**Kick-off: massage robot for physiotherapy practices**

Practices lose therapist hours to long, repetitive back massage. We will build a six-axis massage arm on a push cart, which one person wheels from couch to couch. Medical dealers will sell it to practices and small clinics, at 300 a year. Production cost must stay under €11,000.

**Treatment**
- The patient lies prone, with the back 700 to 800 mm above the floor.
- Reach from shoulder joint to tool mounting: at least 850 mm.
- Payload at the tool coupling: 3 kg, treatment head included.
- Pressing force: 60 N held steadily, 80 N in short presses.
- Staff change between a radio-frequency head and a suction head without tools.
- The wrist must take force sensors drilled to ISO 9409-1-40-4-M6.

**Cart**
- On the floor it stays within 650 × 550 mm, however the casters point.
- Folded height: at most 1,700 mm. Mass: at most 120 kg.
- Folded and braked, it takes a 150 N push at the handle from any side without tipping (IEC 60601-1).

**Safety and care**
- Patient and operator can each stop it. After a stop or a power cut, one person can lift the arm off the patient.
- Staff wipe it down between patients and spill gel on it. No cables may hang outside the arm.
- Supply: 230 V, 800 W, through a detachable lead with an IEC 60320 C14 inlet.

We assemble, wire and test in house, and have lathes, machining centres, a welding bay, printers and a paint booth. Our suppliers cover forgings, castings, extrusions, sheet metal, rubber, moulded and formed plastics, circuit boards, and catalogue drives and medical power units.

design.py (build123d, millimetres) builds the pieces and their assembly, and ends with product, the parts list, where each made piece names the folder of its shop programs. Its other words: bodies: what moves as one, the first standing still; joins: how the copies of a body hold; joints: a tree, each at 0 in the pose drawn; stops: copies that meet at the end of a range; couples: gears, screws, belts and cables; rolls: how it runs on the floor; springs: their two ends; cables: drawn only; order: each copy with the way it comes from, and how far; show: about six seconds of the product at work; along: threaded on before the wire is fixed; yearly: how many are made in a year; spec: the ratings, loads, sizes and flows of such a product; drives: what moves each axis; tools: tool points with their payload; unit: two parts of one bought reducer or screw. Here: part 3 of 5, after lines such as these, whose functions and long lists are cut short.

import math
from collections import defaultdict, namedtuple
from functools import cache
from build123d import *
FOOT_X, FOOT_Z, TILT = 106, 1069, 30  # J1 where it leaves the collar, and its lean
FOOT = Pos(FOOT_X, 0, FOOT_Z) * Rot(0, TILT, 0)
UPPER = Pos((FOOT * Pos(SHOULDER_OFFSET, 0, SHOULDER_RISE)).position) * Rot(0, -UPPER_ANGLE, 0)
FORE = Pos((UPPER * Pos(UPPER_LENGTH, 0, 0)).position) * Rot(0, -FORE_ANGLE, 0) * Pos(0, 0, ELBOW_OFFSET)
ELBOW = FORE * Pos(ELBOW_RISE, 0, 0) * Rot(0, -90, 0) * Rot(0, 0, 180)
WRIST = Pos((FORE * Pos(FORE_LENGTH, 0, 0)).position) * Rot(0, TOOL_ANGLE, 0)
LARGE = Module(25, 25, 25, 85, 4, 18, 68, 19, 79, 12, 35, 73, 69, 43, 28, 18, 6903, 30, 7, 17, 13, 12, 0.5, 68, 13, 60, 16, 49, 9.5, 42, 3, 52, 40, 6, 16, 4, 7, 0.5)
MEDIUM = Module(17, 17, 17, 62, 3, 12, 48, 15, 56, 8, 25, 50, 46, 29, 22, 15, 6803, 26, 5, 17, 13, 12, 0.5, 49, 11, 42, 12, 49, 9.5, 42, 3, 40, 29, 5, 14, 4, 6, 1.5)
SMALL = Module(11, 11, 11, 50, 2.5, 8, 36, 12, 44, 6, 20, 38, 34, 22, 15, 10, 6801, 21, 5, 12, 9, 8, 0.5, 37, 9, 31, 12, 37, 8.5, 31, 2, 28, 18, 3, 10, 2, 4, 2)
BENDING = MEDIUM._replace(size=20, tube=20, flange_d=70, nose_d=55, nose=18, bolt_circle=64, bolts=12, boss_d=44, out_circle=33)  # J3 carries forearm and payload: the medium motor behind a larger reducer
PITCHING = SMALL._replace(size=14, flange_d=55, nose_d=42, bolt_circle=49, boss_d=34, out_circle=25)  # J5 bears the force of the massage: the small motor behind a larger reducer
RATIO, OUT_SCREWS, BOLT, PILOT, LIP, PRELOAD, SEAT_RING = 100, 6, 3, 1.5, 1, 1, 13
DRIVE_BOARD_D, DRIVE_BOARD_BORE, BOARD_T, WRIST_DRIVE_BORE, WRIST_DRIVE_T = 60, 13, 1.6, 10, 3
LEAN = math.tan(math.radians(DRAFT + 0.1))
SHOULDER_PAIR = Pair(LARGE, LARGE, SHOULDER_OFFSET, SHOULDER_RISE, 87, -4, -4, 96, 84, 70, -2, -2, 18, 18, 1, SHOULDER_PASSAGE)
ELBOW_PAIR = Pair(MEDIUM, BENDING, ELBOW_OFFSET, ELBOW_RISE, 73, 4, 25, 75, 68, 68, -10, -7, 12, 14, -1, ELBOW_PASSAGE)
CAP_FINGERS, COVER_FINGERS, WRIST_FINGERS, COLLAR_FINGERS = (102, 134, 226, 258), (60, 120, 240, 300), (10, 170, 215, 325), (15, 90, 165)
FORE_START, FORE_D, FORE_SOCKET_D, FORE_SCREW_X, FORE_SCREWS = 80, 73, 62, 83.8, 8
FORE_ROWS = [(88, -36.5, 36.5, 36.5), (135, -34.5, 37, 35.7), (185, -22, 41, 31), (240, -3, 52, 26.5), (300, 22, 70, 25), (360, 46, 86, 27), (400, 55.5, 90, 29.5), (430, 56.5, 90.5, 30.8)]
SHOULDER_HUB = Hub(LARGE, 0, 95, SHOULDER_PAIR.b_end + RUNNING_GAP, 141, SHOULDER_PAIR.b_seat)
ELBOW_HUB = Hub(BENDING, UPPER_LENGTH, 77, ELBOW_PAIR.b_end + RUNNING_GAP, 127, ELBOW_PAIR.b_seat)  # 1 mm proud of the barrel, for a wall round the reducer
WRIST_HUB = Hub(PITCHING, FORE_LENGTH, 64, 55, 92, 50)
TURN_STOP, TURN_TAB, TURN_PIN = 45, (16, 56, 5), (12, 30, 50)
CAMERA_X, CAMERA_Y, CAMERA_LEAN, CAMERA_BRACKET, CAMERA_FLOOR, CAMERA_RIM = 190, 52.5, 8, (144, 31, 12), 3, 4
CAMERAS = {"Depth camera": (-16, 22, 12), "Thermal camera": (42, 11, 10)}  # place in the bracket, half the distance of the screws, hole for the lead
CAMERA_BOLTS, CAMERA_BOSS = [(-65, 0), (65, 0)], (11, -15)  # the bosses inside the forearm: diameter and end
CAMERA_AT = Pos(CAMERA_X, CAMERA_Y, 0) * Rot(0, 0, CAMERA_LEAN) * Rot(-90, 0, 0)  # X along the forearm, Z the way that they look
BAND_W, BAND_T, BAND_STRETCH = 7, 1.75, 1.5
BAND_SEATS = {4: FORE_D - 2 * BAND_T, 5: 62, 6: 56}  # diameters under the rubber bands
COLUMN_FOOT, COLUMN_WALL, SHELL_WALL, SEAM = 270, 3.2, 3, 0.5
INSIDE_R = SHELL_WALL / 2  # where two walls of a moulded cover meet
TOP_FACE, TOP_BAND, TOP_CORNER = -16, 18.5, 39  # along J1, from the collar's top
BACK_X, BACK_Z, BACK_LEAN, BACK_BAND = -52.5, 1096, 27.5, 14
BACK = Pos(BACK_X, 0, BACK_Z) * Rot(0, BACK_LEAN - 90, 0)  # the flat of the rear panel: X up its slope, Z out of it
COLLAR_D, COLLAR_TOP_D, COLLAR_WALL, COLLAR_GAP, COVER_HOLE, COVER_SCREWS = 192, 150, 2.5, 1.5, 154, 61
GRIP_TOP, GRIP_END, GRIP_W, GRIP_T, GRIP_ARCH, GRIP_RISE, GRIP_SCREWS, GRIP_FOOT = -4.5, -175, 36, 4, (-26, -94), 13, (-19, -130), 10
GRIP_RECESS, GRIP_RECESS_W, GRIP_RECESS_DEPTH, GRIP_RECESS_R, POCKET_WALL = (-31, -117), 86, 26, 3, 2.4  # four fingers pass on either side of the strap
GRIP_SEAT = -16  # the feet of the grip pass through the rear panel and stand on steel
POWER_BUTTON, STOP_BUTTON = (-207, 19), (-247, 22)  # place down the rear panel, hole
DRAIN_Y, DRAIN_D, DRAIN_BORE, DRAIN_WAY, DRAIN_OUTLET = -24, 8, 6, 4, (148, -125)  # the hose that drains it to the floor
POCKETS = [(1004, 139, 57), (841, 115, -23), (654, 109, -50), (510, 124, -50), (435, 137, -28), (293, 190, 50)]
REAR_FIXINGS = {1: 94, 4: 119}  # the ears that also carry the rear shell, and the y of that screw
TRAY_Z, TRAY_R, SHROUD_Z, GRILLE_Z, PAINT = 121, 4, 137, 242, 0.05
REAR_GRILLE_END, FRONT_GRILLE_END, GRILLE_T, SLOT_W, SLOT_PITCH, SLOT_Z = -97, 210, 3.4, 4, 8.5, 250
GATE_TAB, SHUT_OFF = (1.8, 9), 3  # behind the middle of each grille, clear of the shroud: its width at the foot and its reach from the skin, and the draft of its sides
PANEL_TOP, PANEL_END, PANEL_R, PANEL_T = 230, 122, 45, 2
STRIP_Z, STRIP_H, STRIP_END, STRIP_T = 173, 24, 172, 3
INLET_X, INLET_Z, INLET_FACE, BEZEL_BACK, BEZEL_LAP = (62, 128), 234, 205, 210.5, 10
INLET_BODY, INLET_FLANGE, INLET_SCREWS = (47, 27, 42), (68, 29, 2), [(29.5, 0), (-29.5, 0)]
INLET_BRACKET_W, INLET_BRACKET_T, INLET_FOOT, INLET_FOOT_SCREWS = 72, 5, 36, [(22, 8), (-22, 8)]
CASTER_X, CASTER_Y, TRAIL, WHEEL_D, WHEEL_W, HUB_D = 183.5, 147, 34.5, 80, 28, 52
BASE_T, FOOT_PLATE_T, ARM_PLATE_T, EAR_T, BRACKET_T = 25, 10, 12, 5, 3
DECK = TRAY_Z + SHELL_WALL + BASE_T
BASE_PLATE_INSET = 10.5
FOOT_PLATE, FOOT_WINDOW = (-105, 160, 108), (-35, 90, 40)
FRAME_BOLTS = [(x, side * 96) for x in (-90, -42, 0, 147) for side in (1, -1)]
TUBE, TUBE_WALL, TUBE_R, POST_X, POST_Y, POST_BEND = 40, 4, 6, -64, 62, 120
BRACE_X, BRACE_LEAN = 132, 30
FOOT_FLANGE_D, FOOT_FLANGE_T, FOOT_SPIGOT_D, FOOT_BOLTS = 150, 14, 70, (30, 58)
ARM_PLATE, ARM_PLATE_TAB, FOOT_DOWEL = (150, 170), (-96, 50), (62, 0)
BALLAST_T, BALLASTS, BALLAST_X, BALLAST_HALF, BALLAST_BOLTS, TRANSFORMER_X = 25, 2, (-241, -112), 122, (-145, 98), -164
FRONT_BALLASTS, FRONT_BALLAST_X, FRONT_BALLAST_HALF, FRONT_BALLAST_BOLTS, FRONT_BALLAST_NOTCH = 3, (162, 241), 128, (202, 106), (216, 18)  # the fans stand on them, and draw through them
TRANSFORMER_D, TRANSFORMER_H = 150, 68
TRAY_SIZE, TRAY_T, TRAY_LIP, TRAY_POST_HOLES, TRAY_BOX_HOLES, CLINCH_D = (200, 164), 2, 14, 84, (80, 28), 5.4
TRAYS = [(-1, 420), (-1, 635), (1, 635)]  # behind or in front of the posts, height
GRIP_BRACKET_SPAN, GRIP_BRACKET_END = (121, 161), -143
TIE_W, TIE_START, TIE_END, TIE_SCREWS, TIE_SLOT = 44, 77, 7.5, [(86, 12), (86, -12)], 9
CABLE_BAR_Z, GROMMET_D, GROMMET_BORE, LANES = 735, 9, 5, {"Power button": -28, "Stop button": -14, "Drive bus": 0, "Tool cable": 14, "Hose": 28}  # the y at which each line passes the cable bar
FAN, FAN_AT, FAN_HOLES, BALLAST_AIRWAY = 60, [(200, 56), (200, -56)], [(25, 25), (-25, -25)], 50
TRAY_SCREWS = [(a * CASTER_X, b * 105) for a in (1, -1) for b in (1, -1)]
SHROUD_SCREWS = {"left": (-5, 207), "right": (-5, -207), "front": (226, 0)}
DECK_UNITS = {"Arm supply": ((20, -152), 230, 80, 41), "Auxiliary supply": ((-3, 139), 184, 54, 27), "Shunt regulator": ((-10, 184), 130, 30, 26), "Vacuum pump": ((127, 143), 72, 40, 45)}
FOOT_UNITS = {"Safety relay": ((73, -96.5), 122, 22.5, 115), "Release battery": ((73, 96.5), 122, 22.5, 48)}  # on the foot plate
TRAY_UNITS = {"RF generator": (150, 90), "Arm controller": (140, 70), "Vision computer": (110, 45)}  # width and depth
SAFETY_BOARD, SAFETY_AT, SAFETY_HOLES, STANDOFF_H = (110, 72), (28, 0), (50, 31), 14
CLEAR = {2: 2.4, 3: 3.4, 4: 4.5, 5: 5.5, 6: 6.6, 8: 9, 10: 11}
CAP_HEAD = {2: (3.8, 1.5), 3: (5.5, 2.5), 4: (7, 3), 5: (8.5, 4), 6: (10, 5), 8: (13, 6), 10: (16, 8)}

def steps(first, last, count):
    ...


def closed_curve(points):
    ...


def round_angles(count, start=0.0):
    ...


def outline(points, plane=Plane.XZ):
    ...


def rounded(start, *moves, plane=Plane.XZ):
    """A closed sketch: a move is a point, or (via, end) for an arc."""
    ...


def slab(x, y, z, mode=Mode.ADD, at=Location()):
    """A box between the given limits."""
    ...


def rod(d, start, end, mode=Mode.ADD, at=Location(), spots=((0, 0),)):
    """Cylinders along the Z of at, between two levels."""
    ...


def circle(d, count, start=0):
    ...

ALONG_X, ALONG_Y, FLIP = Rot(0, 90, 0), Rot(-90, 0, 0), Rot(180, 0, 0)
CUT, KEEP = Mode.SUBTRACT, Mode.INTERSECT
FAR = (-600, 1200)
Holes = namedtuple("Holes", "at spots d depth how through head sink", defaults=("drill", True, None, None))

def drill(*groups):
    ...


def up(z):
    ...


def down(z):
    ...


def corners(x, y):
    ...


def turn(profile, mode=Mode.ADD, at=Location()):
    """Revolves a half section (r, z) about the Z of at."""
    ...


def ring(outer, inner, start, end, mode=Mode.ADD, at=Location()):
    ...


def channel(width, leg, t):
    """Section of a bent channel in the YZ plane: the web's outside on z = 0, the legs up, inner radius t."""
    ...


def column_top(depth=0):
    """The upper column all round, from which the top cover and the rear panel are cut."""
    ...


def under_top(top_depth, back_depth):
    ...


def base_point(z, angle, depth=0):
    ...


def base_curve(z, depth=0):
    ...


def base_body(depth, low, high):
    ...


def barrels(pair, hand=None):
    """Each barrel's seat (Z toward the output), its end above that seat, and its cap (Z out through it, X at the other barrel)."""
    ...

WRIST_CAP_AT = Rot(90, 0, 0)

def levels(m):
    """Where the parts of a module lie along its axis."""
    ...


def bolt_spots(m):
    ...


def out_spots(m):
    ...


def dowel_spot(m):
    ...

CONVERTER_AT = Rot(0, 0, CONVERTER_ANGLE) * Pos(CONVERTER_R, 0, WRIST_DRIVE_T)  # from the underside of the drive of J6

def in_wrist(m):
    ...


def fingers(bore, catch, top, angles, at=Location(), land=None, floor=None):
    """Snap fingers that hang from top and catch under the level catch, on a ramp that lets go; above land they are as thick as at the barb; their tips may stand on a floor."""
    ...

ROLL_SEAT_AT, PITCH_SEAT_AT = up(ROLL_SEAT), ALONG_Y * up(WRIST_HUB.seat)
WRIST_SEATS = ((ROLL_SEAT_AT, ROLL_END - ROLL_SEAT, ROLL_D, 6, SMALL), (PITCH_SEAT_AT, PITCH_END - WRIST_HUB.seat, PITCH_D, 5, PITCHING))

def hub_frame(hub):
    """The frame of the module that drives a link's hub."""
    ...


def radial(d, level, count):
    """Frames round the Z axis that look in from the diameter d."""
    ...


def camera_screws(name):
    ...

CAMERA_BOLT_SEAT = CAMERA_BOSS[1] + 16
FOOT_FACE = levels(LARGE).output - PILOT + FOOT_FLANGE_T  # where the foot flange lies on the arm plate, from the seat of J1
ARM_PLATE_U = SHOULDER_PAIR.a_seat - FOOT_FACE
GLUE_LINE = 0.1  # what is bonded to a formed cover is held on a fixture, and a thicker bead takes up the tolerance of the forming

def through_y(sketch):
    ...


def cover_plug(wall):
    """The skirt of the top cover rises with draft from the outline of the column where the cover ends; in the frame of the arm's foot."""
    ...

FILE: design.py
def cover_room():
    """The hollow of the top cover, rounded where the skirt meets the top."""
    room = cover_plug(SHELL_WALL) & through_y(under_top(SHELL_WALL, SHELL_WALL)).moved(FOOT.inverse())
    skirt, floor = room.faces().filter_by(GeomType.BSPLINE)[0], room.faces().sort_by(Axis.Z)[0]
    return room.fillet(INSIDE_R, skirt.edges().filter_by(GeomType.BSPLINE) - floor.edges())


def make_top_cover():
    """In the frame of the arm's foot."""
    with BuildPart() as plate_:
        add(through_y(under_top(0, 0) - under_top(TOP_BAND - SEAM, BACK_BAND - SEAM)).moved(FOOT.inverse()))
        slab((SEAM / 2, -500), FAR, (-45, 50), CUT, FOOT.inverse() * BACK)
    with BuildPart() as part:
        add(plate_.part)
        add(cover_room(), mode=CUT)
        for x, y in corners(COVER_SCREWS, COVER_SCREWS):
            turn([(0, TOP_FACE - 1), (7.3, TOP_FACE - 1), (6.3, ARM_PLATE_U), (0, ARM_PLATE_U)], at=Pos(x, y))
            turn([(0, TOP_FACE), (5.1, TOP_FACE), (4.1, ARM_PLATE_U + 3), (CLEAR[4] / 2, ARM_PLATE_U + 3), (CLEAR[4] / 2, ARM_PLATE_U), (0, ARM_PLATE_U)], CUT, Pos(x, y))
        rod(COVER_HOLE, 0, TOP_FACE - 10, CUT)
        add(cover_plug(0), mode=KEEP)
    return part.part


def panel_pockets(wall):
    """The recess for the fingers, the bed of the grip and the sleeves round its feet, or with a wall their backs."""
    def plan(x, length, width, radius):
        with BuildSketch() as sketch:
            with Locations((x, 0)):
                RectangleRounded(length + 2 * wall, width + 2 * wall, radius + wall)
        return sketch.sketch
    plans = [(plan(sum(GRIP_RECESS) / 2, GRIP_RECESS[0] - GRIP_RECESS[1], GRIP_RECESS_W, 16), GRIP_RECESS_DEPTH + wall), (grip_plan(0.4 + wall), GRIP_T + wall),
             *((plan(x, GRIP_FOOT + 1.8, GRIP_W + 1.8, 0.6), -GRIP_SEAT) for x in GRIP_SCREWS)]
    recess, *others = (Solid.extrude_taper(sketch.face(), (0, 0, -depth), 1.2) for sketch, depth in plans)
    return [recess.fillet(GRIP_RECESS_R + wall, recess.faces().sort_by(Axis.Z)[0].edges()), *others]


def rounded_into(pockets, z, radius):
    """Pockets that hang from a patch of wall, rounded into its underside at z."""
    with BuildPart() as part:
        slab((GRIP_END - 10, 10), (-GRIP_RECESS_W / 2 - 10, GRIP_RECESS_W / 2 + 10), (z, z + SHELL_WALL))
        add(pockets)
        underside = part.faces().filter_by(Plane.XY).filter_by_position(Axis.Z, z - 0.1, z + 0.1)[0]
        fillet(underside.inner_wires()[0].edges(), radius)
    return part.part


PANEL_EDGE = 0.8  # the rear panel ends in a blunt rim, not in a feather edge
PANEL_END_AT = Pos(-SEAM / 2, 0, -BACK_BAND) * Rot(0, -3.2, 0)  # the rear panel's upper end leans by its draft


def panel_room():
    """The hollow of the rear panel, rounded where the skirt meets the flat."""
    room = column_top(SHELL_WALL).moved(BACK.inverse()) & Solid.make_box(900, 900, 40, Plane((-450, -450, -40 - SHELL_WALL)))
    return room.fillet(SHELL_WALL, room.faces().filter_by(Plane.XY).sort_by(Axis.Z)[-1].edges().filter_by(GeomType.BSPLINE))


def make_rear_panel():
    """In the frame of its flat."""
    recess, *seats = panel_pockets(0)
    with BuildPart() as part:
        add(column_top().moved(BACK.inverse()))
        slab(FAR, FAR, (0, SEAM - BACK_BAND + PANEL_EDGE), KEEP)
        add(panel_room(), mode=CUT)
        extrude(part.faces().sort_by(Axis.Z)[0], amount=PANEL_EDGE)
        add(rounded_into(panel_pockets(POCKET_WALL), -SHELL_WALL, INSIDE_R))
        add([rounded_into(recess, 0, INSIDE_R + POCKET_WALL), *seats], mode=CUT)
        slab((0, 500), FAR, (-50, 50), CUT, PANEL_END_AT)
        drill(*(Holes(up(0), [(x, 0)], d + 0.4, SHELL_WALL) for x, d in (POWER_BUTTON, STOP_BUTTON)))
    return part.part


def grip_plan(gap=0):
    r = GRIP_W / 2 + gap
    return rounded((GRIP_TOP + gap, r), (GRIP_END + GRIP_W / 2, r), ((GRIP_END - gap, 0), (GRIP_END + GRIP_W / 2, -r)), (GRIP_TOP + gap, -r), plane=Plane.XY)


def grip_side(slope=0):
    """A flat strap that arches over the finger recess, with two feet for its screws; slope widens their roots."""
    middle, low = sum(GRIP_ARCH) / 2, GRIP_SEAT
    feet = [[(x - GRIP_FOOT / 2 - slope, -GRIP_T), (x - GRIP_FOOT / 2, low), (x + GRIP_FOOT / 2, low), (min(x + GRIP_FOOT / 2 + slope, GRIP_TOP), -GRIP_T)] for x in GRIP_SCREWS]
    side = rounded((GRIP_TOP, 0), (GRIP_ARCH[0], 0), ((middle, GRIP_RISE), (GRIP_ARCH[1], 0)), (GRIP_END, 0), (GRIP_END, -GRIP_T), *feet[1], (GRIP_ARCH[1] + 4, -GRIP_T),
                   ((middle, GRIP_RISE - 5), (GRIP_ARCH[0] - 4, -GRIP_T)), *feet[0], (GRIP_TOP, -GRIP_T)).face()
    return side.fillet_2d(12, [corner for corner in side.vertices() if abs(corner.Z) < 0.01 and round(corner.X) in GRIP_ARCH])


def grip_holes():
    return [Holes(down(GRIP_SEAT), [(x, 0) for x in GRIP_SCREWS], 5, 10.5, "tap", False)]


def make_grip():
    with BuildPart() as part:
        extrude(grip_side(), amount=GRIP_W / 2, both=True)
        extrude(grip_plan(), amount=30, both=True, mode=KEEP)
        drill(*grip_holes())
    return part.part


def collar_underside():
    return [(COLLAR_D / 2 - 3.5, TOP_FACE), (COLLAR_TOP_D / 2 - 0.8, -COLLAR_WALL), (SHOULDER_PAIR.a_d / 2 + COLLAR_GAP, -COLLAR_WALL)]

def make_collar_half():
    r, hole = COLLAR_D / 2, collar_underside()[-1][0]
    with BuildPart() as part:
        turn([(hole, 0), (COLLAR_TOP_D / 2, 0), (r, TOP_FACE + 0.8), (r, TOP_FACE), *collar_underside()])
        slab(FAR, (-200, 0.15), (-50, 50), CUT, up(TOP_FACE) * Rot(-1.2, 0, 0))
        add(fingers(COVER_HOLE, TOP_FACE - SHELL_WALL, -2.4, COLLAR_FINGERS, land=TOP_FACE))
    return part.part


def base_wall(outer, inner, z):
    with BuildPart() as part:
        add(base_body(outer, z[0] - 5, z[1] + 7))
        add(base_body(inner, z[0] - 6, z[1] + 8), mode=CUT)
        slab(FAR, FAR, z, KEEP)
    return part.part


SHROUD_TOP = COLUMN_FOOT - SEAM
NOTCHES = [((-300, REAR_GRILLE_END), (-300, 300), GRILLE_Z), ((FRONT_GRILLE_END, 300), (-300, 300), GRILLE_Z), (INLET_X, (150, 300), INLET_Z)]


def make_base_shroud():
    with BuildPart() as part:
        add(base_wall(0, SHELL_WALL, (SHROUD_Z, SHROUD_TOP)))
        for x, y, z in NOTCHES:
            slab(x, y, (z, 300), CUT)
    return part.part


def grille_body():
    """The solid behind the skin of the grilles: their spine, and their teeth."""
    spine, teeth = ([base_curve(z) for z in steps(*span)] for span in ((GRILLE_Z - 5, SLOT_Z + 1, 3), (SLOT_Z + 1, SHROUD_TOP + 7, 5)))
    return Solid(Shell([*Shell.make_loft(spine).faces(), *Shell.make_loft(teeth).faces(), Face(spine[0]), Face(teeth[-1])])).fix()


def grille_room():
    return base_body(GRILLE_T, GRILLE_Z - 6, SHROUD_TOP + 8)


def grille_block(way):
    """The solid behind the front (1) or the rear (-1) grille, with the slots in it."""
    end, middle = (FRONT_GRILLE_END if way > 0 else REAR_GRILLE_END) + 0.3 * way, base_curve((SLOT_Z + SHROUD_TOP) / 2)
    places = [middle.position_at(((way < 0) / 2 + k * SLOT_PITCH / middle.length) % 1) for k in range(-40, 41)]
    with BuildPart() as part:
        add(grille_body())
        extrude(outline([(end, GRILLE_Z), (way * 300, GRILLE_Z), (way * 300, SHROUD_TOP), (end + way * (SHROUD_TOP - GRILLE_Z) * 2 * LEAN, SHROUD_TOP)]), amount=300, both=True, mode=KEEP)
        slot = extrude(outline([(-SLOT_W / 2, SLOT_Z), (SLOT_W / 2, SLOT_Z), (SLOT_W / 2 + 30 * LEAN, SLOT_Z + 30), (-SLOT_W / 2 - 30 * LEAN, SLOT_Z + 30)]), amount=25, both=True, mode=Mode.PRIVATE)
        add([slot.moved(Pos(p.X, p.Y) * Rot(0, 0, math.degrees(math.atan2(q.Y - o.Y, q.X - o.X)))) for o, p, q in zip(places, places[1:], places[2:]) if way * (p.X - end) > 8], mode=CUT)
    return part.part


def gate_tab_at(way):
    """On the skin at the foot of a grille's middle slot, with X inward."""
    return Pos(base_point(GRILLE_Z, math.pi * (way < 0))) * Rot(0, 0, 180 * (way > 0))


def drafted_lane(width, start, end):
    """A prism along X that stands on its narrow side; it begins at start with the same draft."""
    slope, high = math.tan(math.radians(SHUT_OFF)), 60
    return Solid.make_loft([Wire.make_polygon([(x, side * (width / 2 + z * slope), z) for x, side in ((start - z * slope, -1), (end, -1), (end, 1), (start - z * slope, 1))]) for z in (0, high)], ruled=True)


def gate_tab(way):
    """The rib under which a grille is gated, so that the vestige stands free."""
    (width, reach), high = GATE_TAB, SLOT_Z - GRILLE_Z
    side = outline([(GRILLE_T - 0.5, 0), (reach, 0), (reach - 0.5, high), (GRILLE_T - 0.5, high)])
    return (drafted_lane(width, 0, reach + 1) & through_y(side)).moved(gate_tab_at(way))


def make_grille(way):
    """A comb whose slots the column closes."""
    with BuildPart() as part:
        add(grille_block(way))
        add(grille_room(), mode=CUT)
        add(gate_tab(way))
    return part.part


def make_wrap_panel():
    k = PANEL_R * (1 - math.sqrt(0.5))
    with BuildPart() as part:
        add(base_wall(-PANEL_T - GLUE_LINE, -GLUE_LINE, (SHROUD_Z, PANEL_TOP)))
        extrude(rounded((-300, 100), (PANEL_END, 100), (PANEL_END, PANEL_TOP - PANEL_R), ((PANEL_END - k, PANEL_TOP - k), (PANEL_END - PANEL_R, PANEL_TOP)), (PANEL_END - PANEL_R, 300), (-300, 300)),
                amount=300, both=True, mode=KEEP)
    return part.part


def make_front_strip():
    r = STRIP_H / 2
    with BuildPart() as part:
        add(base_wall(-STRIP_T - GLUE_LINE, -GLUE_LINE, (STRIP_Z - r - 1, STRIP_Z + r + 1)))
        extrude(rounded((300, STRIP_Z + r), (STRIP_END + r, STRIP_Z + r), ((STRIP_END, STRIP_Z), (STRIP_END + r, STRIP_Z - r)), (300, STRIP_Z - r)), amount=300, both=True, mode=KEEP)
    return part.part


TRAY_INSET = 3.2


def tray_body(wall=0, top=SHROUD_Z + 4):
    """The tray's outside, or the room in it: a flat bottom with a round edge."""
    r, low = TRAY_R + SHELL_WALL - wall, TRAY_Z + wall
    loops = [closed_curve([base_point(SHROUD_Z, a, TRAY_INSET + wall + r * (1 - math.sin(t))) + Vector(0, 0, low + r * (1 - math.cos(t)) - SHROUD_Z) for a in round_angles(40)]) for t in steps(0, math.pi / 2, 4)]
    rim = closed_curve([base_point(SHROUD_Z, a, TRAY_INSET + wall - 0.055 * (top - low - r)) + Vector(0, 0, top - SHROUD_Z) for a in round_angles(40)])
    return Solid.make_loft([*loops, rim], ruled=True)


def tray_holes():
    vents = [(x + a * 15, y + b * 15) for x, y in FAN_AT for a in (-1, 0, 1) for b in (-1, 0, 1)]
    return [Holes(down(TRAY_Z), [(x, -y) for x, y in spots], d, SHELL_WALL) for spots, d in ((TRAY_SCREWS, 6), ([*vents, DRAIN_OUTLET], 11), (corners(CASTER_X, CASTER_Y), 18))]


def make_bottom_tray():
    with BuildPart() as part:
        add(tray_body())
        add(tray_body(SHELL_WALL, SHROUD_Z + 5), mode=CUT)
        slab(FAR, FAR, (SHROUD_Z - SEAM, 200), CUT)
        drill(*tray_holes())
    return part.part


def make_shroud_block(which):
    x, y = SHROUD_SCREWS[which]
    with BuildPart() as part:
        at = Pos(x, y, DECK + 1.2) * Rot(0, 0, 90 * (y > 0) - 90 * (y < 0))
        slab((-7, 50), (-15, 15), (0, 5), at=at)
        slab((6, 50), (-15, 15), (0, 28), at=at)
        rod(13, -1.2, 0, at=at)
        add(base_body(SHELL_WALL + GLUE_LINE, DECK - 6, DECK + 34), mode=KEEP)
        drill(Holes(at * up(5), [(0, 0)], CLEAR[4], 6.2))
    return part.part


INLET_AT = Pos(sum(INLET_X) / 2, INLET_FACE, (INLET_Z + SHROUD_TOP) / 2) * ALONG_Y


def make_inlet_bezel():
    """A trim that closes the notch round the inlet and carries nothing; its lip is bonded behind the shroud."""
    x = (INLET_X[0] + 0.3, INLET_X[1] - 0.3)
    with BuildPart() as lip:
        add(base_body(SHELL_WALL + GLUE_LINE, INLET_Z - BEZEL_LAP - 5, INLET_Z + 5))
        slab(x, (BEZEL_BACK, 300), (INLET_Z - BEZEL_LAP, INLET_Z), KEEP)
    with BuildPart() as part:
        add(base_body(0, 225, 280))
        slab(x, (BEZEL_BACK, 300), (INLET_Z, SHROUD_TOP), KEEP)
        add(lip.part)
        slab((-26, 26), (-15, 15), (0, 30), CUT, INLET_AT)
    return part.part


INLET_BRACKET_AT = Pos(sum(INLET_X) / 2, INLET_FACE - INLET_FOOT, DECK)  # the free end of its foot
INLET_HEIGHT = INLET_AT.position.Z - DECK


def inlet_bracket_holes():
    return [Holes(INLET_BRACKET_AT.inverse() * INLET_AT, INLET_SCREWS, 3, INLET_BRACKET_T, "tap")]


def make_inlet_bracket():
    """An angle on the earthed base plate; the inlet lies in the fork at its top."""
    t, k, y, top, (width, height, _) = INLET_BRACKET_T, 1 - math.sqrt(0.5), INLET_FOOT, INLET_HEIGHT + INLET_FLANGE[1] / 2, INLET_BODY
    with BuildPart() as part:
        extrude(rounded((0, 0), (y - 2 * t, 0), ((y - 2 * t * k, 2 * t * k), (y, 2 * t)), (y, top), (y - t, top), (y - t, 2 * t), ((y - t - t * k, t + t * k), (y - 2 * t, t)), (0, t), plane=Plane.YZ),
                amount=INLET_BRACKET_W / 2, both=True)
        slab((-width / 2 - 0.5, width / 2 + 0.5), (y - t, y), (INLET_HEIGHT - height / 2 - 0.5, top), CUT)
        drill(Holes(up(t), INLET_FOOT_SCREWS, CLEAR[5], t), *inlet_bracket_holes())
    return part.part


# ================================================================ frame
def base_plate_blank():
    """Sixteen arcs that follow the shroud."""
    points = [tuple(base_point(SHROUD_Z, a, BASE_PLATE_INSET))[:2] for a in steps(0, 2 * math.pi, 32)]
    with BuildSketch() as sketch:
        add(rounded(points[0], *zip(points[1::2], points[2::2]), plane=Plane.XY))
        with Locations(*FAN_AT):
            Circle(FAN / 2 - 2, mode=CUT)
    return sketch.sketch


def unit_screws(size):
    (x, y), length, _, _ = size
    return [(x + side * (length / 2 - 6), y) for side in (1, -1)]


def fan_screws():
    return [(x + a, y + b) for x, y in FAN_AT for a, b in FAN_HOLES]


def standoff_spots():
    return [(SAFETY_AT[0] + x, SAFETY_AT[1] + y) for x, y in corners(*SAFETY_HOLES)]


def ballast_bolts(spot=BALLAST_BOLTS):
    return [(spot[0], side * spot[1]) for side in (1, -1)]


def inlet_foot_screws():
    return [tuple((INLET_BRACKET_AT * Pos(x, y)).position)[:2] for x, y in INLET_FOOT_SCREWS]


FRAME_EARTH, BASE_EARTHS, LUG_T = (125, -5), [(146, 178), (146, -178)], 0.8  # the earth wire of the inlet has the first stud of the base plate to itself


def base_plate_holes():
    small = [*SHROUD_SCREWS.values(), *BASE_EARTHS, *(spot for size in DECK_UNITS.values() for spot in unit_screws(size))]
    return [Holes(up(BASE_T), corners(CASTER_X, CASTER_Y), 12, BASE_T, "tap"), Holes(up(BASE_T), [*FRAME_BOLTS, *ballast_bolts(), *ballast_bolts(FRONT_BALLAST_BOLTS)], 10, BASE_T, "tap"),
            Holes(up(BASE_T), inlet_foot_screws(), 5, 10, "tap", False), Holes(up(BASE_T), [DRAIN_OUTLET], DRAIN_D + 0.5, BASE_T),
            Holes(up(BASE_T), small, 4, 12, "tap", False), Holes(up(BASE_T), standoff_spots(), 3, 8, "tap", False), Holes(down(0), TRAY_SCREWS, 4, 12, "tap", False)]


def plate(blank, t, *holes):
    with BuildPart() as part:
        extrude(blank, amount=t)
        if holes:
            drill(*holes)
    return part.part


def make_base_plate():
    return plate(base_plate_blank(), BASE_T, *base_plate_holes())


def foot_plate_blank():
    with BuildSketch() as sketch:
        for (rear, front, half), mode in ((FOOT_PLATE, Mode.ADD), (FOOT_WINDOW, CUT)):
            with Locations(((rear + front) / 2, 0)):
                RectangleRounded(front - rear, 2 * half, 6, mode=mode)
        with Locations(*FRAME_BOLTS):
            Circle(CLEAR[10] / 2, mode=CUT)
    return sketch.sketch


def foot_plate_holes():
    return [Holes(up(FOOT_PLATE_T), [FRAME_EARTH, *(spot for size in FOOT_UNITS.values() for spot in unit_screws(size))], 4, FOOT_PLATE_T, "tap")]


def make_foot_plate():
    return plate(foot_plate_blank(), FOOT_PLATE_T, *foot_plate_holes())


def ballast_blank():
    with BuildSketch() as sketch:
        with Locations((sum(BALLAST_X) / 2, 0)):
            Rectangle(BALLAST_X[1] - BALLAST_X[0], 2 * BALLAST_HALF)
        fillet(sketch.vertices().group_by(Axis.X)[0], 95)
        fillet(sketch.vertices().group_by(Axis.X)[-1], 10)
    return sketch.sketch


def ballast_holes():
    return [Holes(up(BALLAST_T), ballast_bolts(), CLEAR[10], BALLAST_T), Holes(up(BALLAST_T), [(TRANSFORMER_X, 0)], 8, BALLAST_T, "tap")]


def make_ballast_plate():
    return plate(ballast_blank(), BALLAST_T, *ballast_holes())


def front_ballast_blank():
    """With the airways of the fans, and a notch for the front block of the shroud."""
    (rear, front), (notch, half) = FRONT_BALLAST_X, FRONT_BALLAST_NOTCH
    with BuildSketch() as sketch:
        with Locations(((rear + front) / 2, 0)):
            Rectangle(front - rear, 2 * FRONT_BALLAST_HALF)
        fillet(sketch.vertices().group_by(Axis.X)[-1], 30)
        fillet(sketch.vertices().group_by(Axis.X)[0], 15)
        with Locations((notch, 0)):
            RectangleRounded(front - rear, 2 * half, 5, align=(Align.MIN, Align.CENTER), mode=CUT)
        with Locations(*FAN_AT):
            Circle(BALLAST_AIRWAY / 2, mode=CUT)
    return sketch.sketch


def front_ballast_holes():
    return [Holes(up(BALLAST_T), ballast_bolts(FRONT_BALLAST_BOLTS), CLEAR[10], BALLAST_T), Holes(up(BALLAST_T), fan_screws(), 4, 12, "tap", False)]


def make_front_ballast():
    return plate(front_ballast_blank(), BALLAST_T, *front_ballast_holes())


def arm_plate_blank():
    with BuildSketch() as sketch:
        RectangleRounded(ARM_PLATE[0], ARM_PLATE[1] + 6, 8)
        with Locations((ARM_PLATE_TAB[0], 0)):
            RectangleRounded(40, ARM_PLATE_TAB[1], 4, align=(Align.MIN, Align.CENTER))
        Circle(FOOT_SPIGOT_D / 2, mode=CUT)
    return sketch.sketch


def arm_plate_holes():
    return [Holes(up(ARM_PLATE_T), corners(*FOOT_BOLTS), 8, ARM_PLATE_T, "tap"), Holes(up(ARM_PLATE_T), corners(COVER_SCREWS, COVER_SCREWS), 4, ARM_PLATE_T, "tap"),
            Holes(up(ARM_PLATE_T), [(-x, y) for x, y in TIE_SCREWS], 5, ARM_PLATE_T, "tap"), Holes(up(ARM_PLATE_T), [FOOT_DOWEL], 6, ARM_PLATE_T, "ream")]


def make_arm_plate():
    return plate(arm_plate_blank(), ARM_PLATE_T, *arm_plate_holes())


POST_FOOT = DECK + FOOT_PLATE_T
KNEE_Z = FOOT_Z - (FOOT_X - POST_X) / math.tan(math.radians(TILT))  # where the posts bend onto the axis of J1
BEND_RUN = POST_BEND * math.tan(math.radians(TILT / 2))
POST_LOWER = KNEE_Z - BEND_RUN - POST_FOOT
POST_UPPER = (FOOT_X - POST_X) / math.sin(math.radians(TILT)) + ARM_PLATE_U - ARM_PLATE_T - BEND_RUN


def tube_section(plane=Plane.XY):
    with BuildSketch(plane) as sketch:
        RectangleRounded(TUBE, TUBE, TUBE_R)
        RectangleRounded(TUBE - 2 * TUBE_WALL, TUBE - 2 * TUBE_WALL, TUBE_R - TUBE_WALL, mode=CUT)
    return sketch.sketch


def post_holes():
    """Tapped for the trays; the post stands on its own origin."""
    return [Holes(Pos(side * TUBE / 2, 0, z + way * TRAY_POST_HOLES - POST_FOOT) * Rot(0, 90 * side, 0), [(0, 0)], 4, TUBE_WALL, "tap") for side, z in TRAYS for way in (1, -1)]


def make_post():
    with BuildPart() as part:
        with BuildLine(Plane.XZ) as path:
            Line((0, 0), (0, POST_LOWER))
            knee = JernArc((0, POST_LOWER), (0, 1), POST_BEND, -TILT)
            PolarLine(knee @ 1, POST_UPPER, 90 - TILT)
        sweep(tube_section(), path.line)
        drill(*post_holes())
    return part.part


BRACE_AT = Pos(BRACE_X, 0, POST_FOOT) * Rot(0, -BRACE_LEAN, 0)
BRACE_LENGTH = (BRACE_X - POST_X - TUBE / 2) / math.sin(math.radians(BRACE_LEAN))


def make_brace():
    with BuildPart() as part:
        extrude(tube_section(Plane.XY.offset(-30)), amount=BRACE_LENGTH + 100)
        slab(FAR, FAR, (0, POST_FOOT), CUT, BRACE_AT.inverse())
        slab((-300, POST_X + TUBE / 2), FAR, FAR, CUT, BRACE_AT.inverse())
    return part.part


def ear_blank(k):
    """X runs outward from the middle of the frame, Y up from the screw."""
    root, tip, drop = POST_Y + TUBE / 2, POCKETS[k][1], 28 * (k == 0)
    half = 15 if tip - root > 80 else 10
    neck = [(root + 14, -drop + 10), (tip - 10, 8)] if drop else []
    with BuildSketch() as sketch:
        add(rounded((root, -drop - half), (root + 14, -drop - half), (tip, -8), ((tip + 8, 0), (tip, 8)), *neck[::-1], (root, -drop + half), plane=Plane.XY))
    return sketch.sketch


def ear_holes(k):
    return [Holes(up(EAR_T), [(POCKETS[k][1], 0)], 4, EAR_T, "tap"), *([Holes(up(EAR_T), [(REAR_FIXINGS[k], 0)], CLEAR[4], EAR_T)] if k in REAR_FIXINGS else [])]


def make_ear(k):
    return plate(ear_blank(k), EAR_T, *ear_holes(k))


BRACKET_W, GRIP_BRACKET_LEG = 2 * POST_Y + TUBE + 2 * BRACKET_T, GRIP_SEAT - GRIP_BRACKET_END


def grip_bracket_holes():
    return [Holes(up(BRACKET_T), [(-GRIP_SCREWS[1], 0)], CLEAR[6], BRACKET_T)]


def make_grip_bracket():
    """A channel from the posts to the lower foot of the grip."""
    start, end = GRIP_BRACKET_SPAN
    with BuildPart() as part:
        extrude(channel(BRACKET_W, GRIP_BRACKET_LEG, BRACKET_T).moved(Pos(start, 0, 0)), amount=end - start, dir=(1, 0, 0))
        drill(*grip_bracket_holes())
    return part.part


TIE_AT, TIE_ANGLE = FOOT * up(ARM_PLATE_U + BRACKET_T) * Rot(0, 180, 0), 90 + TILT - BACK_LEAN  # X runs rearward over the arm plate, Z down


def tie_bend():
    """Where the bend of the grip's tie begins, and how far beyond that bend its screw lies."""
    def centre(x):
        return (BACK.inverse() * TIE_AT * Pos(x, 0, 2 * BRACKET_T)).position
    x = (GRIP_SEAT - 2 * BRACKET_T - centre(0).Z) / (centre(1).Z - centre(0).Z)
    return x, centre(x).X - GRIP_SCREWS[0]


def tie_slots():
    with BuildSketch() as sketch:
        with Locations(*TIE_SCREWS):
            SlotOverall(TIE_SLOT, CLEAR[5])
    return sketch.sketch


def make_grip_tie():
    """An angle that is screwed to the upper foot of the grip on the bench, and to the arm plate from above."""
    (x, screw), t = tie_bend(), BRACKET_T

    def bent(r, angle, on=0):
        a = math.radians(angle)
        return x + r * math.sin(a) + on * math.cos(a), 2 * t - r * math.cos(a) + on * math.sin(a)
    with BuildPart() as part:
        extrude(rounded((TIE_START, 0), (x, 0), (bent(2 * t, TIE_ANGLE / 2), bent(2 * t, TIE_ANGLE)), bent(2 * t, TIE_ANGLE, screw + TIE_END), bent(t, TIE_ANGLE, screw + TIE_END), bent(t, TIE_ANGLE),
                        (bent(t, TIE_ANGLE / 2), (x, t)), (TIE_START, t)), amount=TIE_W / 2, both=True)
        extrude(tie_slots(), amount=t, mode=CUT)
        drill(Holes(TIE_AT.inverse() * BACK * up(GRIP_SEAT), [(GRIP_SCREWS[0], 0)], CLEAR[5], t))
    return part.part


CABLE_BAR_AT = Pos(POST_X, 0, CABLE_BAR_Z)


def lane_spots():
    return [(0, y) for y in LANES.values()]


def cable_bar_blank():
    """A comb between the posts: each line goes in through a slit with its plug on, and hangs in a grommet."""
    with BuildSketch() as sketch:
        Rectangle(TUBE - 2 * TUBE_R, 2 * POST_Y - TUBE)
        with Locations(*lane_spots()):
            Circle(GROMMET_D / 2, mode=CUT)
            Rectangle(TUBE, GROMMET_BORE + 0.5, align=(Align.MIN, Align.CENTER), mode=CUT)
    return sketch.sketch


def make_cable_bar():
    return plate(cable_bar_blank(), BRACKET_T)


def equipment_tray_holes():
    """The tray's X runs across the frame, its Y up."""
    return [Holes(up(TRAY_T), corners(POST_Y, TRAY_POST_HOLES), CLEAR[4], TRAY_T), Holes(up(TRAY_T), corners(*TRAY_BOX_HOLES[::-1]), CLINCH_D, TRAY_T)]


def make_equipment_tray():
    with BuildPart() as part:
        extrude(channel(TRAY_SIZE[0], TRAY_LIP, TRAY_T), amount=TRAY_SIZE[1] / 2, both=True)
        drill(*equipment_tray_holes())
    return part.part


def make_safety_board():
    with BuildPart() as part:
        with BuildSketch():
            RectangleRounded(*SAFETY_BOARD, 3)
        extrude(amount=BOARD_T)
        drill(Holes(up(BOARD_T), corners(*SAFETY_HOLES), 3.2, BOARD_T))
    return part.part


# ================================================================ bought units of the cart
SWIVEL_Z, STEM_TOP = 106, DECK - BASE_T + 40
FORK_BEAD, FORK_BEAD_R = (93, 100), 21
FORK_RIBS, PEDAL_RIBS = [(57, 94.4), (62, 92.7), (67, 90.5)], [(85, 84.4), (89, 84), (93, 83.7)]


def make_caster_stem():
    with BuildPart() as part:
        turn([(0, STEM_TOP), (6, STEM_TOP, 1), (6, DECK - BASE_T), (8, DECK - BASE_T), (8, TRAY_Z), (6, TRAY_Z), (6, 115), (22.5, 115, 1), (22.5, 110), (24, 109), (22.5, 108), (22.5, SWIVEL_Z), (6, SWIVEL_Z), (6, 94), (0, 94)])
    return part.part


def make_caster_fork():
    axle, top = WHEEL_D / 2, SWIVEL_Z - 0.1
    with BuildPart() as part:
        extrude(rounded((-27, top - 1.5), (22, top - 1.5), (30, 100), ((54, 96), (75, 87)), (75, 73), (63, 72), ((52, 67), (49, 57)), (48, axle), ((TRAIL - 1.5, axle - 15), (18, axle)),
                        ((8, 66), (-27, 85))), amount=22, both=True)
        extrude(rounded((0, -22), (80, -22), (80, 22), (0, 22), ((-27, 0), (0, -22)), plane=Plane.XY), amount=120, mode=KEEP)
        rod(43, top - 3, top)
        for side in (1, -1):  # a swept step on each cheek
            extrude(rounded((-28, 97), ((-2, 90), (18, 64)), (8, 60), (-28, 60), plane=Plane.XZ.offset(side * 21)), amount=side * 2, mode=CUT)
        turn([(0, FORK_BEAD[0]), (FORK_BEAD_R, FORK_BEAD[0], 0.8), (FORK_BEAD_R, FORK_BEAD[1], 0.8), (0, FORK_BEAD[1])], at=Pos(-7.5, 0))  # a bead round the nose
        for x, z in FORK_RIBS:
            rod(3, -13, 13, at=Pos(x, 0, z) * ALONG_Y)
        rod(WHEEL_D + 5, -WHEEL_W / 2 - 2, WHEEL_W / 2 + 2, CUT, Pos(TRAIL, 0, axle) * ALONG_Y)
        rod(8, -21, 21, at=Pos(TRAIL, 0, axle) * ALONG_Y)
        rod(12.1, 93.9, top, CUT)
    return part.part


def make_caster_pedal():
    with BuildPart() as part:
        extrude(outline([(75, 86), (97, 84, 2), (97, 75, 2), (84, 73), (77, 69), (75, 73)]), amount=19, both=True)
        for x, z in PEDAL_RIBS:
            rod(2.5, -15, 15, at=Pos(x, 0, z) * ALONG_Y)
    return part.part


def make_caster_hub():
    with BuildPart() as part:
        turn([(4.05, -15.8), (8, -15.8), (8, -12), (HUB_D / 2, -13), (HUB_D / 2, 13), (8, 12), (8, 15.8), (4.05, 15.8)])
    return part.part


def make_caster_tyre():
    with BuildPart() as part:
        ring(WHEEL_D, HUB_D, -WHEEL_W / 2, WHEEL_W / 2)
        fillet(part.edges().filter_by(GeomType.CIRCLE).group_by(SortBy.RADIUS)[-1], 8)
    return part.part


def make_deck_unit(size):
    _, length, width, height = size
    with BuildPart() as part:
        slab((-length / 2, length / 2), (-width / 2, width / 2), (0, 2))
        slab((12 - length / 2, length / 2 - 12), (-width / 2, width / 2), (0, height))
        drill(Holes(up(2), [(length / 2 - 6, 0), (6 - length / 2, 0)], CLEAR[4], 2))
    return part.part


def make_tray_unit(name):
    """A box with two screw flanges; it stands on an equipment tray."""
    (width, depth), (high, wide) = TRAY_UNITS[name], TRAY_BOX_HOLES
    with BuildPart() as part:
        with BuildSketch():
            RectangleRounded(width, 2 * high - 16, 6)
        extrude(amount=depth)
        slab((-wide - 8, wide + 8), (-high - 7, high + 7), (0, 2))
        drill(Holes(up(2), corners(wide, high), CLEAR[4], 2))
    return part.part


def make_transformer():
    with BuildPart() as part:
        turn([(4.5, 0), (4.5, TRANSFORMER_H), (40, TRANSFORMER_H), (40, TRANSFORMER_H - 2), (TRANSFORMER_D / 2, TRANSFORMER_H - 2, 10), (TRANSFORMER_D / 2, 0, 10)])
    return part.part


def make_fan():
    with BuildPart() as part:
        with BuildSketch():
            RectangleRounded(FAN, FAN, 4)
            Circle(FAN / 2 - 1.5, mode=CUT)
            Circle(13)
            with PolarLocations(20, 7):
                Rectangle(19, 5, rotation=20)
        extrude(amount=25)
        drill(Holes(up(25), corners(*FAN_HOLES[0]), CLEAR[4], 25))
    return part.part


def make_mains_inlet():
    (width, height, depth), (flange_w, flange_h, t) = INLET_BODY, INLET_FLANGE
    with BuildPart() as part:
        with BuildSketch():
            RectangleRounded(flange_w, flange_h, 3)
        extrude(amount=t)
        slab((-width / 2, width / 2), (-height / 2, height / 2), (-depth, 0))
        slab((-21, 3), (-8, 8), (-14, t), CUT)
        slab((8, 21), (-9, 9), (t, t + 1.5))
        drill(Holes(up(t), INLET_SCREWS, CLEAR[3], t))
    return part.part


def make_button(d, head, length, plunger=0):
    with BuildPart() as part:
        turn([(0, head), (d / 2 + 1.5, head, 0.8), (d / 2 + 1.5, 0), (d / 2, 0), (d / 2, -12), (d / 2 - 1.5, -12), (d / 2 - 1.5, -length), (0, -length)])
        if plunger:
            ring(plunger + 1.5, plunger, head - 0.8, head, CUT)
    return part.part


def make_led_bar():
    with BuildPart() as part:
        slab((-55, 55), (-6, 6), (0, 2.5))
    return part.part


# ================================================================ standard parts
def hex_socket(across, top, depth):
    with BuildSketch(Plane.XY.offset(top)) as sketch:
        RegularPolygon(across / 2, 6, major_radius=False)
    return sketch.sketch, -depth


@cache
def make_cap_screw(d, length):
    head, key = CAP_HEAD[d]
    with BuildPart() as part:
        turn([(0, d), (head / 2, d, d / 10), (head / 2, 0), (d / 2, 0), (d / 2, -length, 0.12 * min(d, 5)), (0, -length)])
        extrude(*hex_socket(key, d, 0.55 * d), mode=CUT)
    return part.part


def make_button_screw(length):
    with BuildPart() as part:
        turn([(0, 2.2), (1.6, 2.2), (3.45, 0.9), (3.8, 0.35), (3.8, 0), (2, 0), (2, -length, 0.48), (0, -length)])
        extrude(*hex_socket(2.5, 2.2, 1.3), mode=CUT)
    return part.part


def make_countersunk_screw(length):
    with BuildPart() as part:
        turn([(0, 0), (3.36, 0), (1.5, -1.86), (1.5, -length, 0.3), (0, -length)])
        extrude(*hex_socket(2, 0, 1.3), mode=CUT)
    return part.part


def make_tapping_screw(length):
    with BuildPart() as part:
        turn([(0, 2.4), (1.8, 2.4), (2.75, 1.4), (2.75, 0), (1.45, 0), (1.45, 2.3 - length), (0.3, -length), (0, -length)])
    return part.part


def make_dowel(d, length):
    with BuildPart() as part:
        turn([(0, 0), (d / 2, 0, d / 10), (d / 2, length, d / 10), (0, length)])
    return part.part


def make_nut(d, across, height, collar=0):
    with BuildPart() as part:
        extrude(hex_socket(across, 0, height)[0], amount=height)
        if collar:
            rod(across - 1.5, height, height + collar)
        rod(d, 0, height + collar, CUT)
    return part.part


def make_insert():
    with BuildPart() as part:
        ring(5, 4, -6, 0)
    return part.part


def make_cable_grommet():
    r, bore = GROMMET_D / 2, GROMMET_BORE / 2
    with BuildPart() as part:
        turn([(bore, -7), (bore + 0.8, -7), (bore + 0.8, -3), (r + 0.8, -0.5), (r + 0.8, 0), (r, 0), (r, BRACKET_T), (r + 2, BRACKET_T), (r + 2, BRACKET_T + 2, 0.8), (bore, BRACKET_T + 2)])
    return part.part


def make_clinch_nut():
    with BuildPart() as part:
        turn([(2, -0.9), (CLINCH_D / 2, -0.9), (CLINCH_D / 2, 0), (3.95, 0), (3.95, 2), (2, 2)])
    return part.part


def make_earth_lock_washer():
    with BuildPart() as part:
        ring(8, 4.3, 0, LUG_T)
    return part.part


def make_earth_lug():
    with BuildPart() as part:
        rod(8, 0, LUG_T)
        slab((0, 8), (-2, 2), (0, LUG_T))
        rod(4.4, 7, 15, at=up(2.2) * ALONG_X)
        rod(4.3, 0, LUG_T, CUT)
    return part.part


def make_standoff():
    with BuildPart() as part:
        extrude(hex_socket(5.5, 0, 0)[0], amount=STANDOFF_H)
        rod(3, -6, 0)
        rod(3, STANDOFF_H - 7, STANDOFF_H, CUT)
    return part.part


# ================================================================ where each copy goes, and in which order
PLACES, BODIES, JOINS = defaultdict(list), defaultdict(list, cart=[]), []


def put(kind, body, *places):
    """Enters copies of a piece and gives their names."""
    names = [f"{kind}-{len(PLACES[kind]) + k + 1}" for k in range(len(places))]
    PLACES[kind] += places
    BODIES[body] += names
    return names


def copies(kind, piece):
    return [place * piece for place in PLACES[kind]]


def over(at, spots):
    return [at * Pos(x, y) for x, y in spots]


def heading(at, way=(0, 0, 1)):
    return [round(v, 6) for v in (at * Pos(*way)).position - at.position]


def spot(at, point=(0, 0, 0)):
    return [round(v, 4) for v in (at * Pos(*point)).position]


def fit(names, at=Location(), travel=60, **more):
    """A step of the order: the copies come in along the Z of at."""
    return {"put": names, "from": heading(at), "travel": travel, **more}


def join(names, host, how):
    JOINS.extend([name, host[0], how] for name in names)
    return names


def screws(size, body, at, spots=((0, 0),), standard="ISO4762"):
    """Screws whose heads lie on the XY plane of at. Those of the arm and the frame are set with threadlocker."""
    return fit(put(f"Screw {size}" if standard == "ISO4762" else f"{standard} {size}", body, *over(at, spots)), at, float(size.split("x")[1]) + 4)


def group(name, parts, at, travel, **more):
    return [{"group": name, "steps": parts}, fit(["@" + name], at, travel, **more)]


# ---------------------------------------------------------------- arm
Drive = namedtuple("Drive", "module at carrier output")
DRIVES = {"J1": Drive(LARGE, FOOT * barrels(SHOULDER_PAIR)[0].seat, "shoulder", "cart"), "J2": Drive(LARGE, FOOT * barrels(SHOULDER_PAIR)[1].seat, "shoulder", "upper arm"),
          "J3": Drive(BENDING, ELBOW * barrels(ELBOW_PAIR)[1].seat, "elbow", "upper arm"), "J4": Drive(MEDIUM, ELBOW * barrels(ELBOW_PAIR)[0].seat, "elbow", "forearm"),
          "J5": Drive(PITCHING, WRIST * PITCH_SEAT_AT, "wrist", "forearm"), "J6": Drive(SMALL, WRIST * ROLL_SEAT_AT, "wrist", "tool")}

LINK_SIDE = {"J1": DRIVES["J1"].at, "J2": UPPER * hub_frame(SHOULDER_HUB), "J3": UPPER * hub_frame(ELBOW_HUB), "J4": DRIVES["J4"].at, "J5": FORE * hub_frame(WRIST_HUB), "J6": DRIVES["J6"].at}
PARTS = defaultdict(dict)  # the copies of each joint, by kind
GEAR_KINDS = ("Motor can", "Adapter plate", "Circular spline", "Flexspline", "Wave generator")  # these go by the reducer's size, the others by the motor's; the tube goes by its length


def sized(kind, m):
    return f"{kind} {m.size if kind in GEAR_KINDS else m.tube if kind == 'Cable tube' else m.motor}"


def joint_module(joint):
    """Builds a joint's motor on the bench, sets it in its housing and closes it with the reducer."""
    # Stator and rotor are bonded for good; the other glued seats take a retaining compound that lets go when it is warmed
    m, at, carrier, output = DRIVES[joint]
    z, rotor, out, back = levels(m), f"{joint} rotor", LINK_SIDE[joint], at * FLIP

    def part(kind, body, *places):
        PARTS[joint][kind] = put(sized(kind, m), body, *(places or [at]))
        return PARTS[joint][kind]

    can, shaft = part("Motor can", carrier), part("Motor shaft", rotor)
    inner, outer = (part(kind, body, at * up(z.front), at * up(z.rear)) for kind, body in (("Bearing inner ring", rotor), ("Bearing outer ring", carrier)))
    plate_ = part("Adapter plate", carrier)
    join(inner, shaft, "press")
    join(outer[:1], plate_, "press")
    spindle = [fit(shaft), fit(join(part("Rotor", rotor), shaft, "glue"), at), fit([inner[1], outer[1]], back)]
    motor = [fit(can), fit(part("Wave washer", carrier, at * up(z.rear - PRELOAD)), at), fit(join(part("Stator", carrier), can, "glue"), at), *group(f"{joint} spindle", spindle, at, 80),
             fit(plate_, at), fit([inner[0], outer[0]], at), fit(join(part("Retaining ring", carrier), plate_, "snap"), at),
             fit(part("Brake", carrier) + join(part("Brake disc", rotor), shaft, "glue"), back),
             screws(f"M{m.small}x{m.brake_screw}", carrier, at * down(z.brake + m.small + 0.5), circle(m.brake_circle - 2, 3))]
    tube, flexspline = part("Cable tube", output, out), part("Flexspline", output, out)
    gear = [fit(part("Circular spline", carrier) + flexspline + join(part("Wave generator", rotor), shaft, "glue"), at), fit(join(tube, flexspline, "glue"), back, 60),
            fit(join(put(f"Dowel {m.dowel}x{2 * m.dowel + 2}", output, *over(out * up(z.output - m.dowel - 2), dowel_spot(m))), flexspline, "press"), at)]
    stop = TURN_TAB[2] * (joint == "J1")  # the ring of the hard stop lies under the screws
    reducer, bolts = group(f"{joint} reducer", gear, at, 120), screws(f"M{BOLT}x{m.bolt_length + stop}", carrier, at * up(z.ring + stop), bolt_spots(m))
    if stop:
        reducer.append(fit(put("Stop ring", carrier, at), at))
    encoder = part("Encoder", carrier) + part("Encoder bearing", carrier) + join(part("Motor encoder ring", rotor), shaft, "glue") + join(part("Output encoder ring", output), tube, "glue")
    board, thick = ("Wrist drive", WRIST_DRIVE_T) if in_wrist(m) else ("Drive board", BOARD_T)
    PARTS[joint]["Board"] = put(board, carrier, at * down(z.encoder))
    drive = [fit(PARTS[joint]["Board"]), fit(join(put(f"Rear guard {'wrist' if in_wrist(m) else 'arm'}", carrier, at * down(z.encoder)), PARTS[joint]["Board"], "press"), at)]
    if joint == "J6":
        drive.append(fit(join(put("Sensor converter", carrier, at * down(z.encoder) * CONVERTER_AT), PARTS[joint]["Board"], "glue"), back))
    electronics = [fit(encoder, back), *group(f"{joint} drive", drive, back, 60), screws(f"M{m.small}x16", carrier, at * down(z.encoder - thick), circle(m.board_circle, 3, 60))]
    if in_wrist(m):  # no hand reaches behind it in the housing, so it is finished on the bench
        return [*group(f"{joint} module", motor + reducer + electronics, at, 80), bolts]
    return [*group(f"{joint} motor", motor, at, 100), *reducer, bolts, *electronics]


def guarded(link, at, *joints, also=()):
    """Presses the guards that the cables run through into a link, from the reducer's side, and brings it in along the Z of at."""
    guards = [fit(join(put(sized("Cable guard", m), output, LINK_SIDE[joint] * up(levels(m).output)), link, "press"), LINK_SIDE[joint] * FLIP) for joint in joints for m, _, _, output in [DRIVES[joint]]]
    return group(f"link at {joints[0]}", [fit(link), *guards, *also], at, 60)


def onto_output(joint):
    """Screws a link to a reducer's output."""
    m = DRIVES[joint].module
    return screws(f"M{m.out_screw}x{m.out_length}", DRIVES[joint].output, LINK_SIDE[joint] * up(levels(m).output + m.web), out_spots(m))


def arm_order():
    shoulder, elbow, wrist = put("Shoulder housing", "shoulder", FOOT), put("Elbow housing", "elbow", ELBOW), put("Wrist housing", "wrist", WRIST)
    upper, fore, out = put("Upper arm", "upper arm", UPPER), put("Forearm", "forearm", FORE), LINK_SIDE
    foot, hub, flange = put("Foot flange", "cart", out["J1"]), put("Roll hub", "forearm", out["J4"]), put("Tool flange", "tool", out["J6"])
    order = [fit(join(put("Dowel 6x20", "cart", FOOT * Pos(*FOOT_DOWEL, ARM_PLATE_U - 10)), ["Arm plate-1"], "press"), FOOT)]
    stop_pin = join(put(f"Dowel {TURN_PIN[0]}x{TURN_PIN[1]}", "cart", out["J1"] * Pos(-TURN_PIN[2], 0, levels(LARGE).ring - 1)), foot, "press")
    order += group("shoulder", [fit(shoulder), *joint_module("J1"), *joint_module("J2"), *guarded(foot, out["J1"], "J1", also=[fit(stop_pin, out["J1"] * FLIP)]), onto_output("J1")], FOOT, 120)
    order.append(screws("M8x25", "cart", out["J1"] * down(FOOT_FACE - FOOT_FLANGE_T), corners(*FOOT_BOLTS)))
    for at in (FOOT, FOOT * Rot(0, 0, 180)):
        order.append({"put": join(put("Collar half", "cart", at), ["Top cover-1"], "snap"), "path": [heading(at, (0, 0, 7)), heading(at, (0, 120, 0))]})
    order += [*guarded(upper, out["J2"], "J2", "J3"), onto_output("J2")]
    order += [*group("elbow", [fit(elbow), *joint_module("J3"), *joint_module("J4"), *guarded(hub, out["J4"], "J4"), onto_output("J4")], out["J3"] * FLIP, 80), onto_output("J3")]
    order += guarded(fore, out["J4"], "J5")
    order += [screws("M3x8", "forearm", FORE * ALONG_X * at * up(-0.04), standard="ISO10642") for at in radial(BAND_SEATS[4], FORE_SCREW_X, FORE_SCREWS)]
    # The bands hold by their own stretch, not by a press fit; that of J4 is drawn over the forearm and slid onto the screws
    order.append({"put": join(put("Band J4", "forearm", FORE * ALONG_X * up(FORE_ROWS[0][0] - BAND_W)), fore, "press"), "in_place": "opened"})
    bands = [fit(join(put(f"Band J{joint}", "wrist", WRIST * seat * up(end - BAND_W)), wrist, "press"), WRIST * seat) for seat, end, _, joint, _ in WRIST_SEATS]
    order += [*group("wrist", [fit(wrist), *bands, *joint_module("J5"), *joint_module("J6"), *guarded(flange, out["J6"], "J6"), onto_output("J6")], out["J5"] * FLIP, 80), onto_output("J5")]
    for kind, joint, link in (("Shoulder cover", "J2", upper), ("Elbow cover", "J3", upper), ("Wrist cover", "J5", fore)):
        order.append(fit(join(put(kind, DRIVES[joint].output, out[joint]), link, "snap"), out[joint], 30))
    caps = [(joint, frame * barrel.cap, housing) for joints, frame, pair, housing in ((("J1", "J2"), FOOT, SHOULDER_PAIR, shoulder), (("J4", "J3"), ELBOW, ELBOW_PAIR, elbow))
            for joint, barrel in zip(joints, barrels(pair))]
    for joint, at, housing in (*caps, ("J5", WRIST * WRIST_CAP_AT, wrist)):
        order += [{"put": join(put(f"Sealant {joint}", DRIVES[joint].carrier, at), housing, "glue"), "in_place": "poured"}, fit(join(put(f"Cap {joint}", DRIVES[joint].carrier, at), housing, "snap"), at, 60)]
    return order + camera_order() + tool_order(flange)


def camera_order():
    at = FORE * CAMERA_AT
    parts = [fit(put("Camera bracket", "forearm", at))]
    for name, (x, *_) in CAMERAS.items():
        parts += [fit(put(name, "forearm", at * Pos(x, 0)), at), screws("M3x8", "forearm", at * Pos(x, 0) * down(-CAMERA_FLOOR), camera_screws(name))]
    return [*group("cameras", parts, at, 40), screws("M4x16", "forearm", at * up(CAMERA_BOLT_SEAT), CAMERA_BOLTS)]
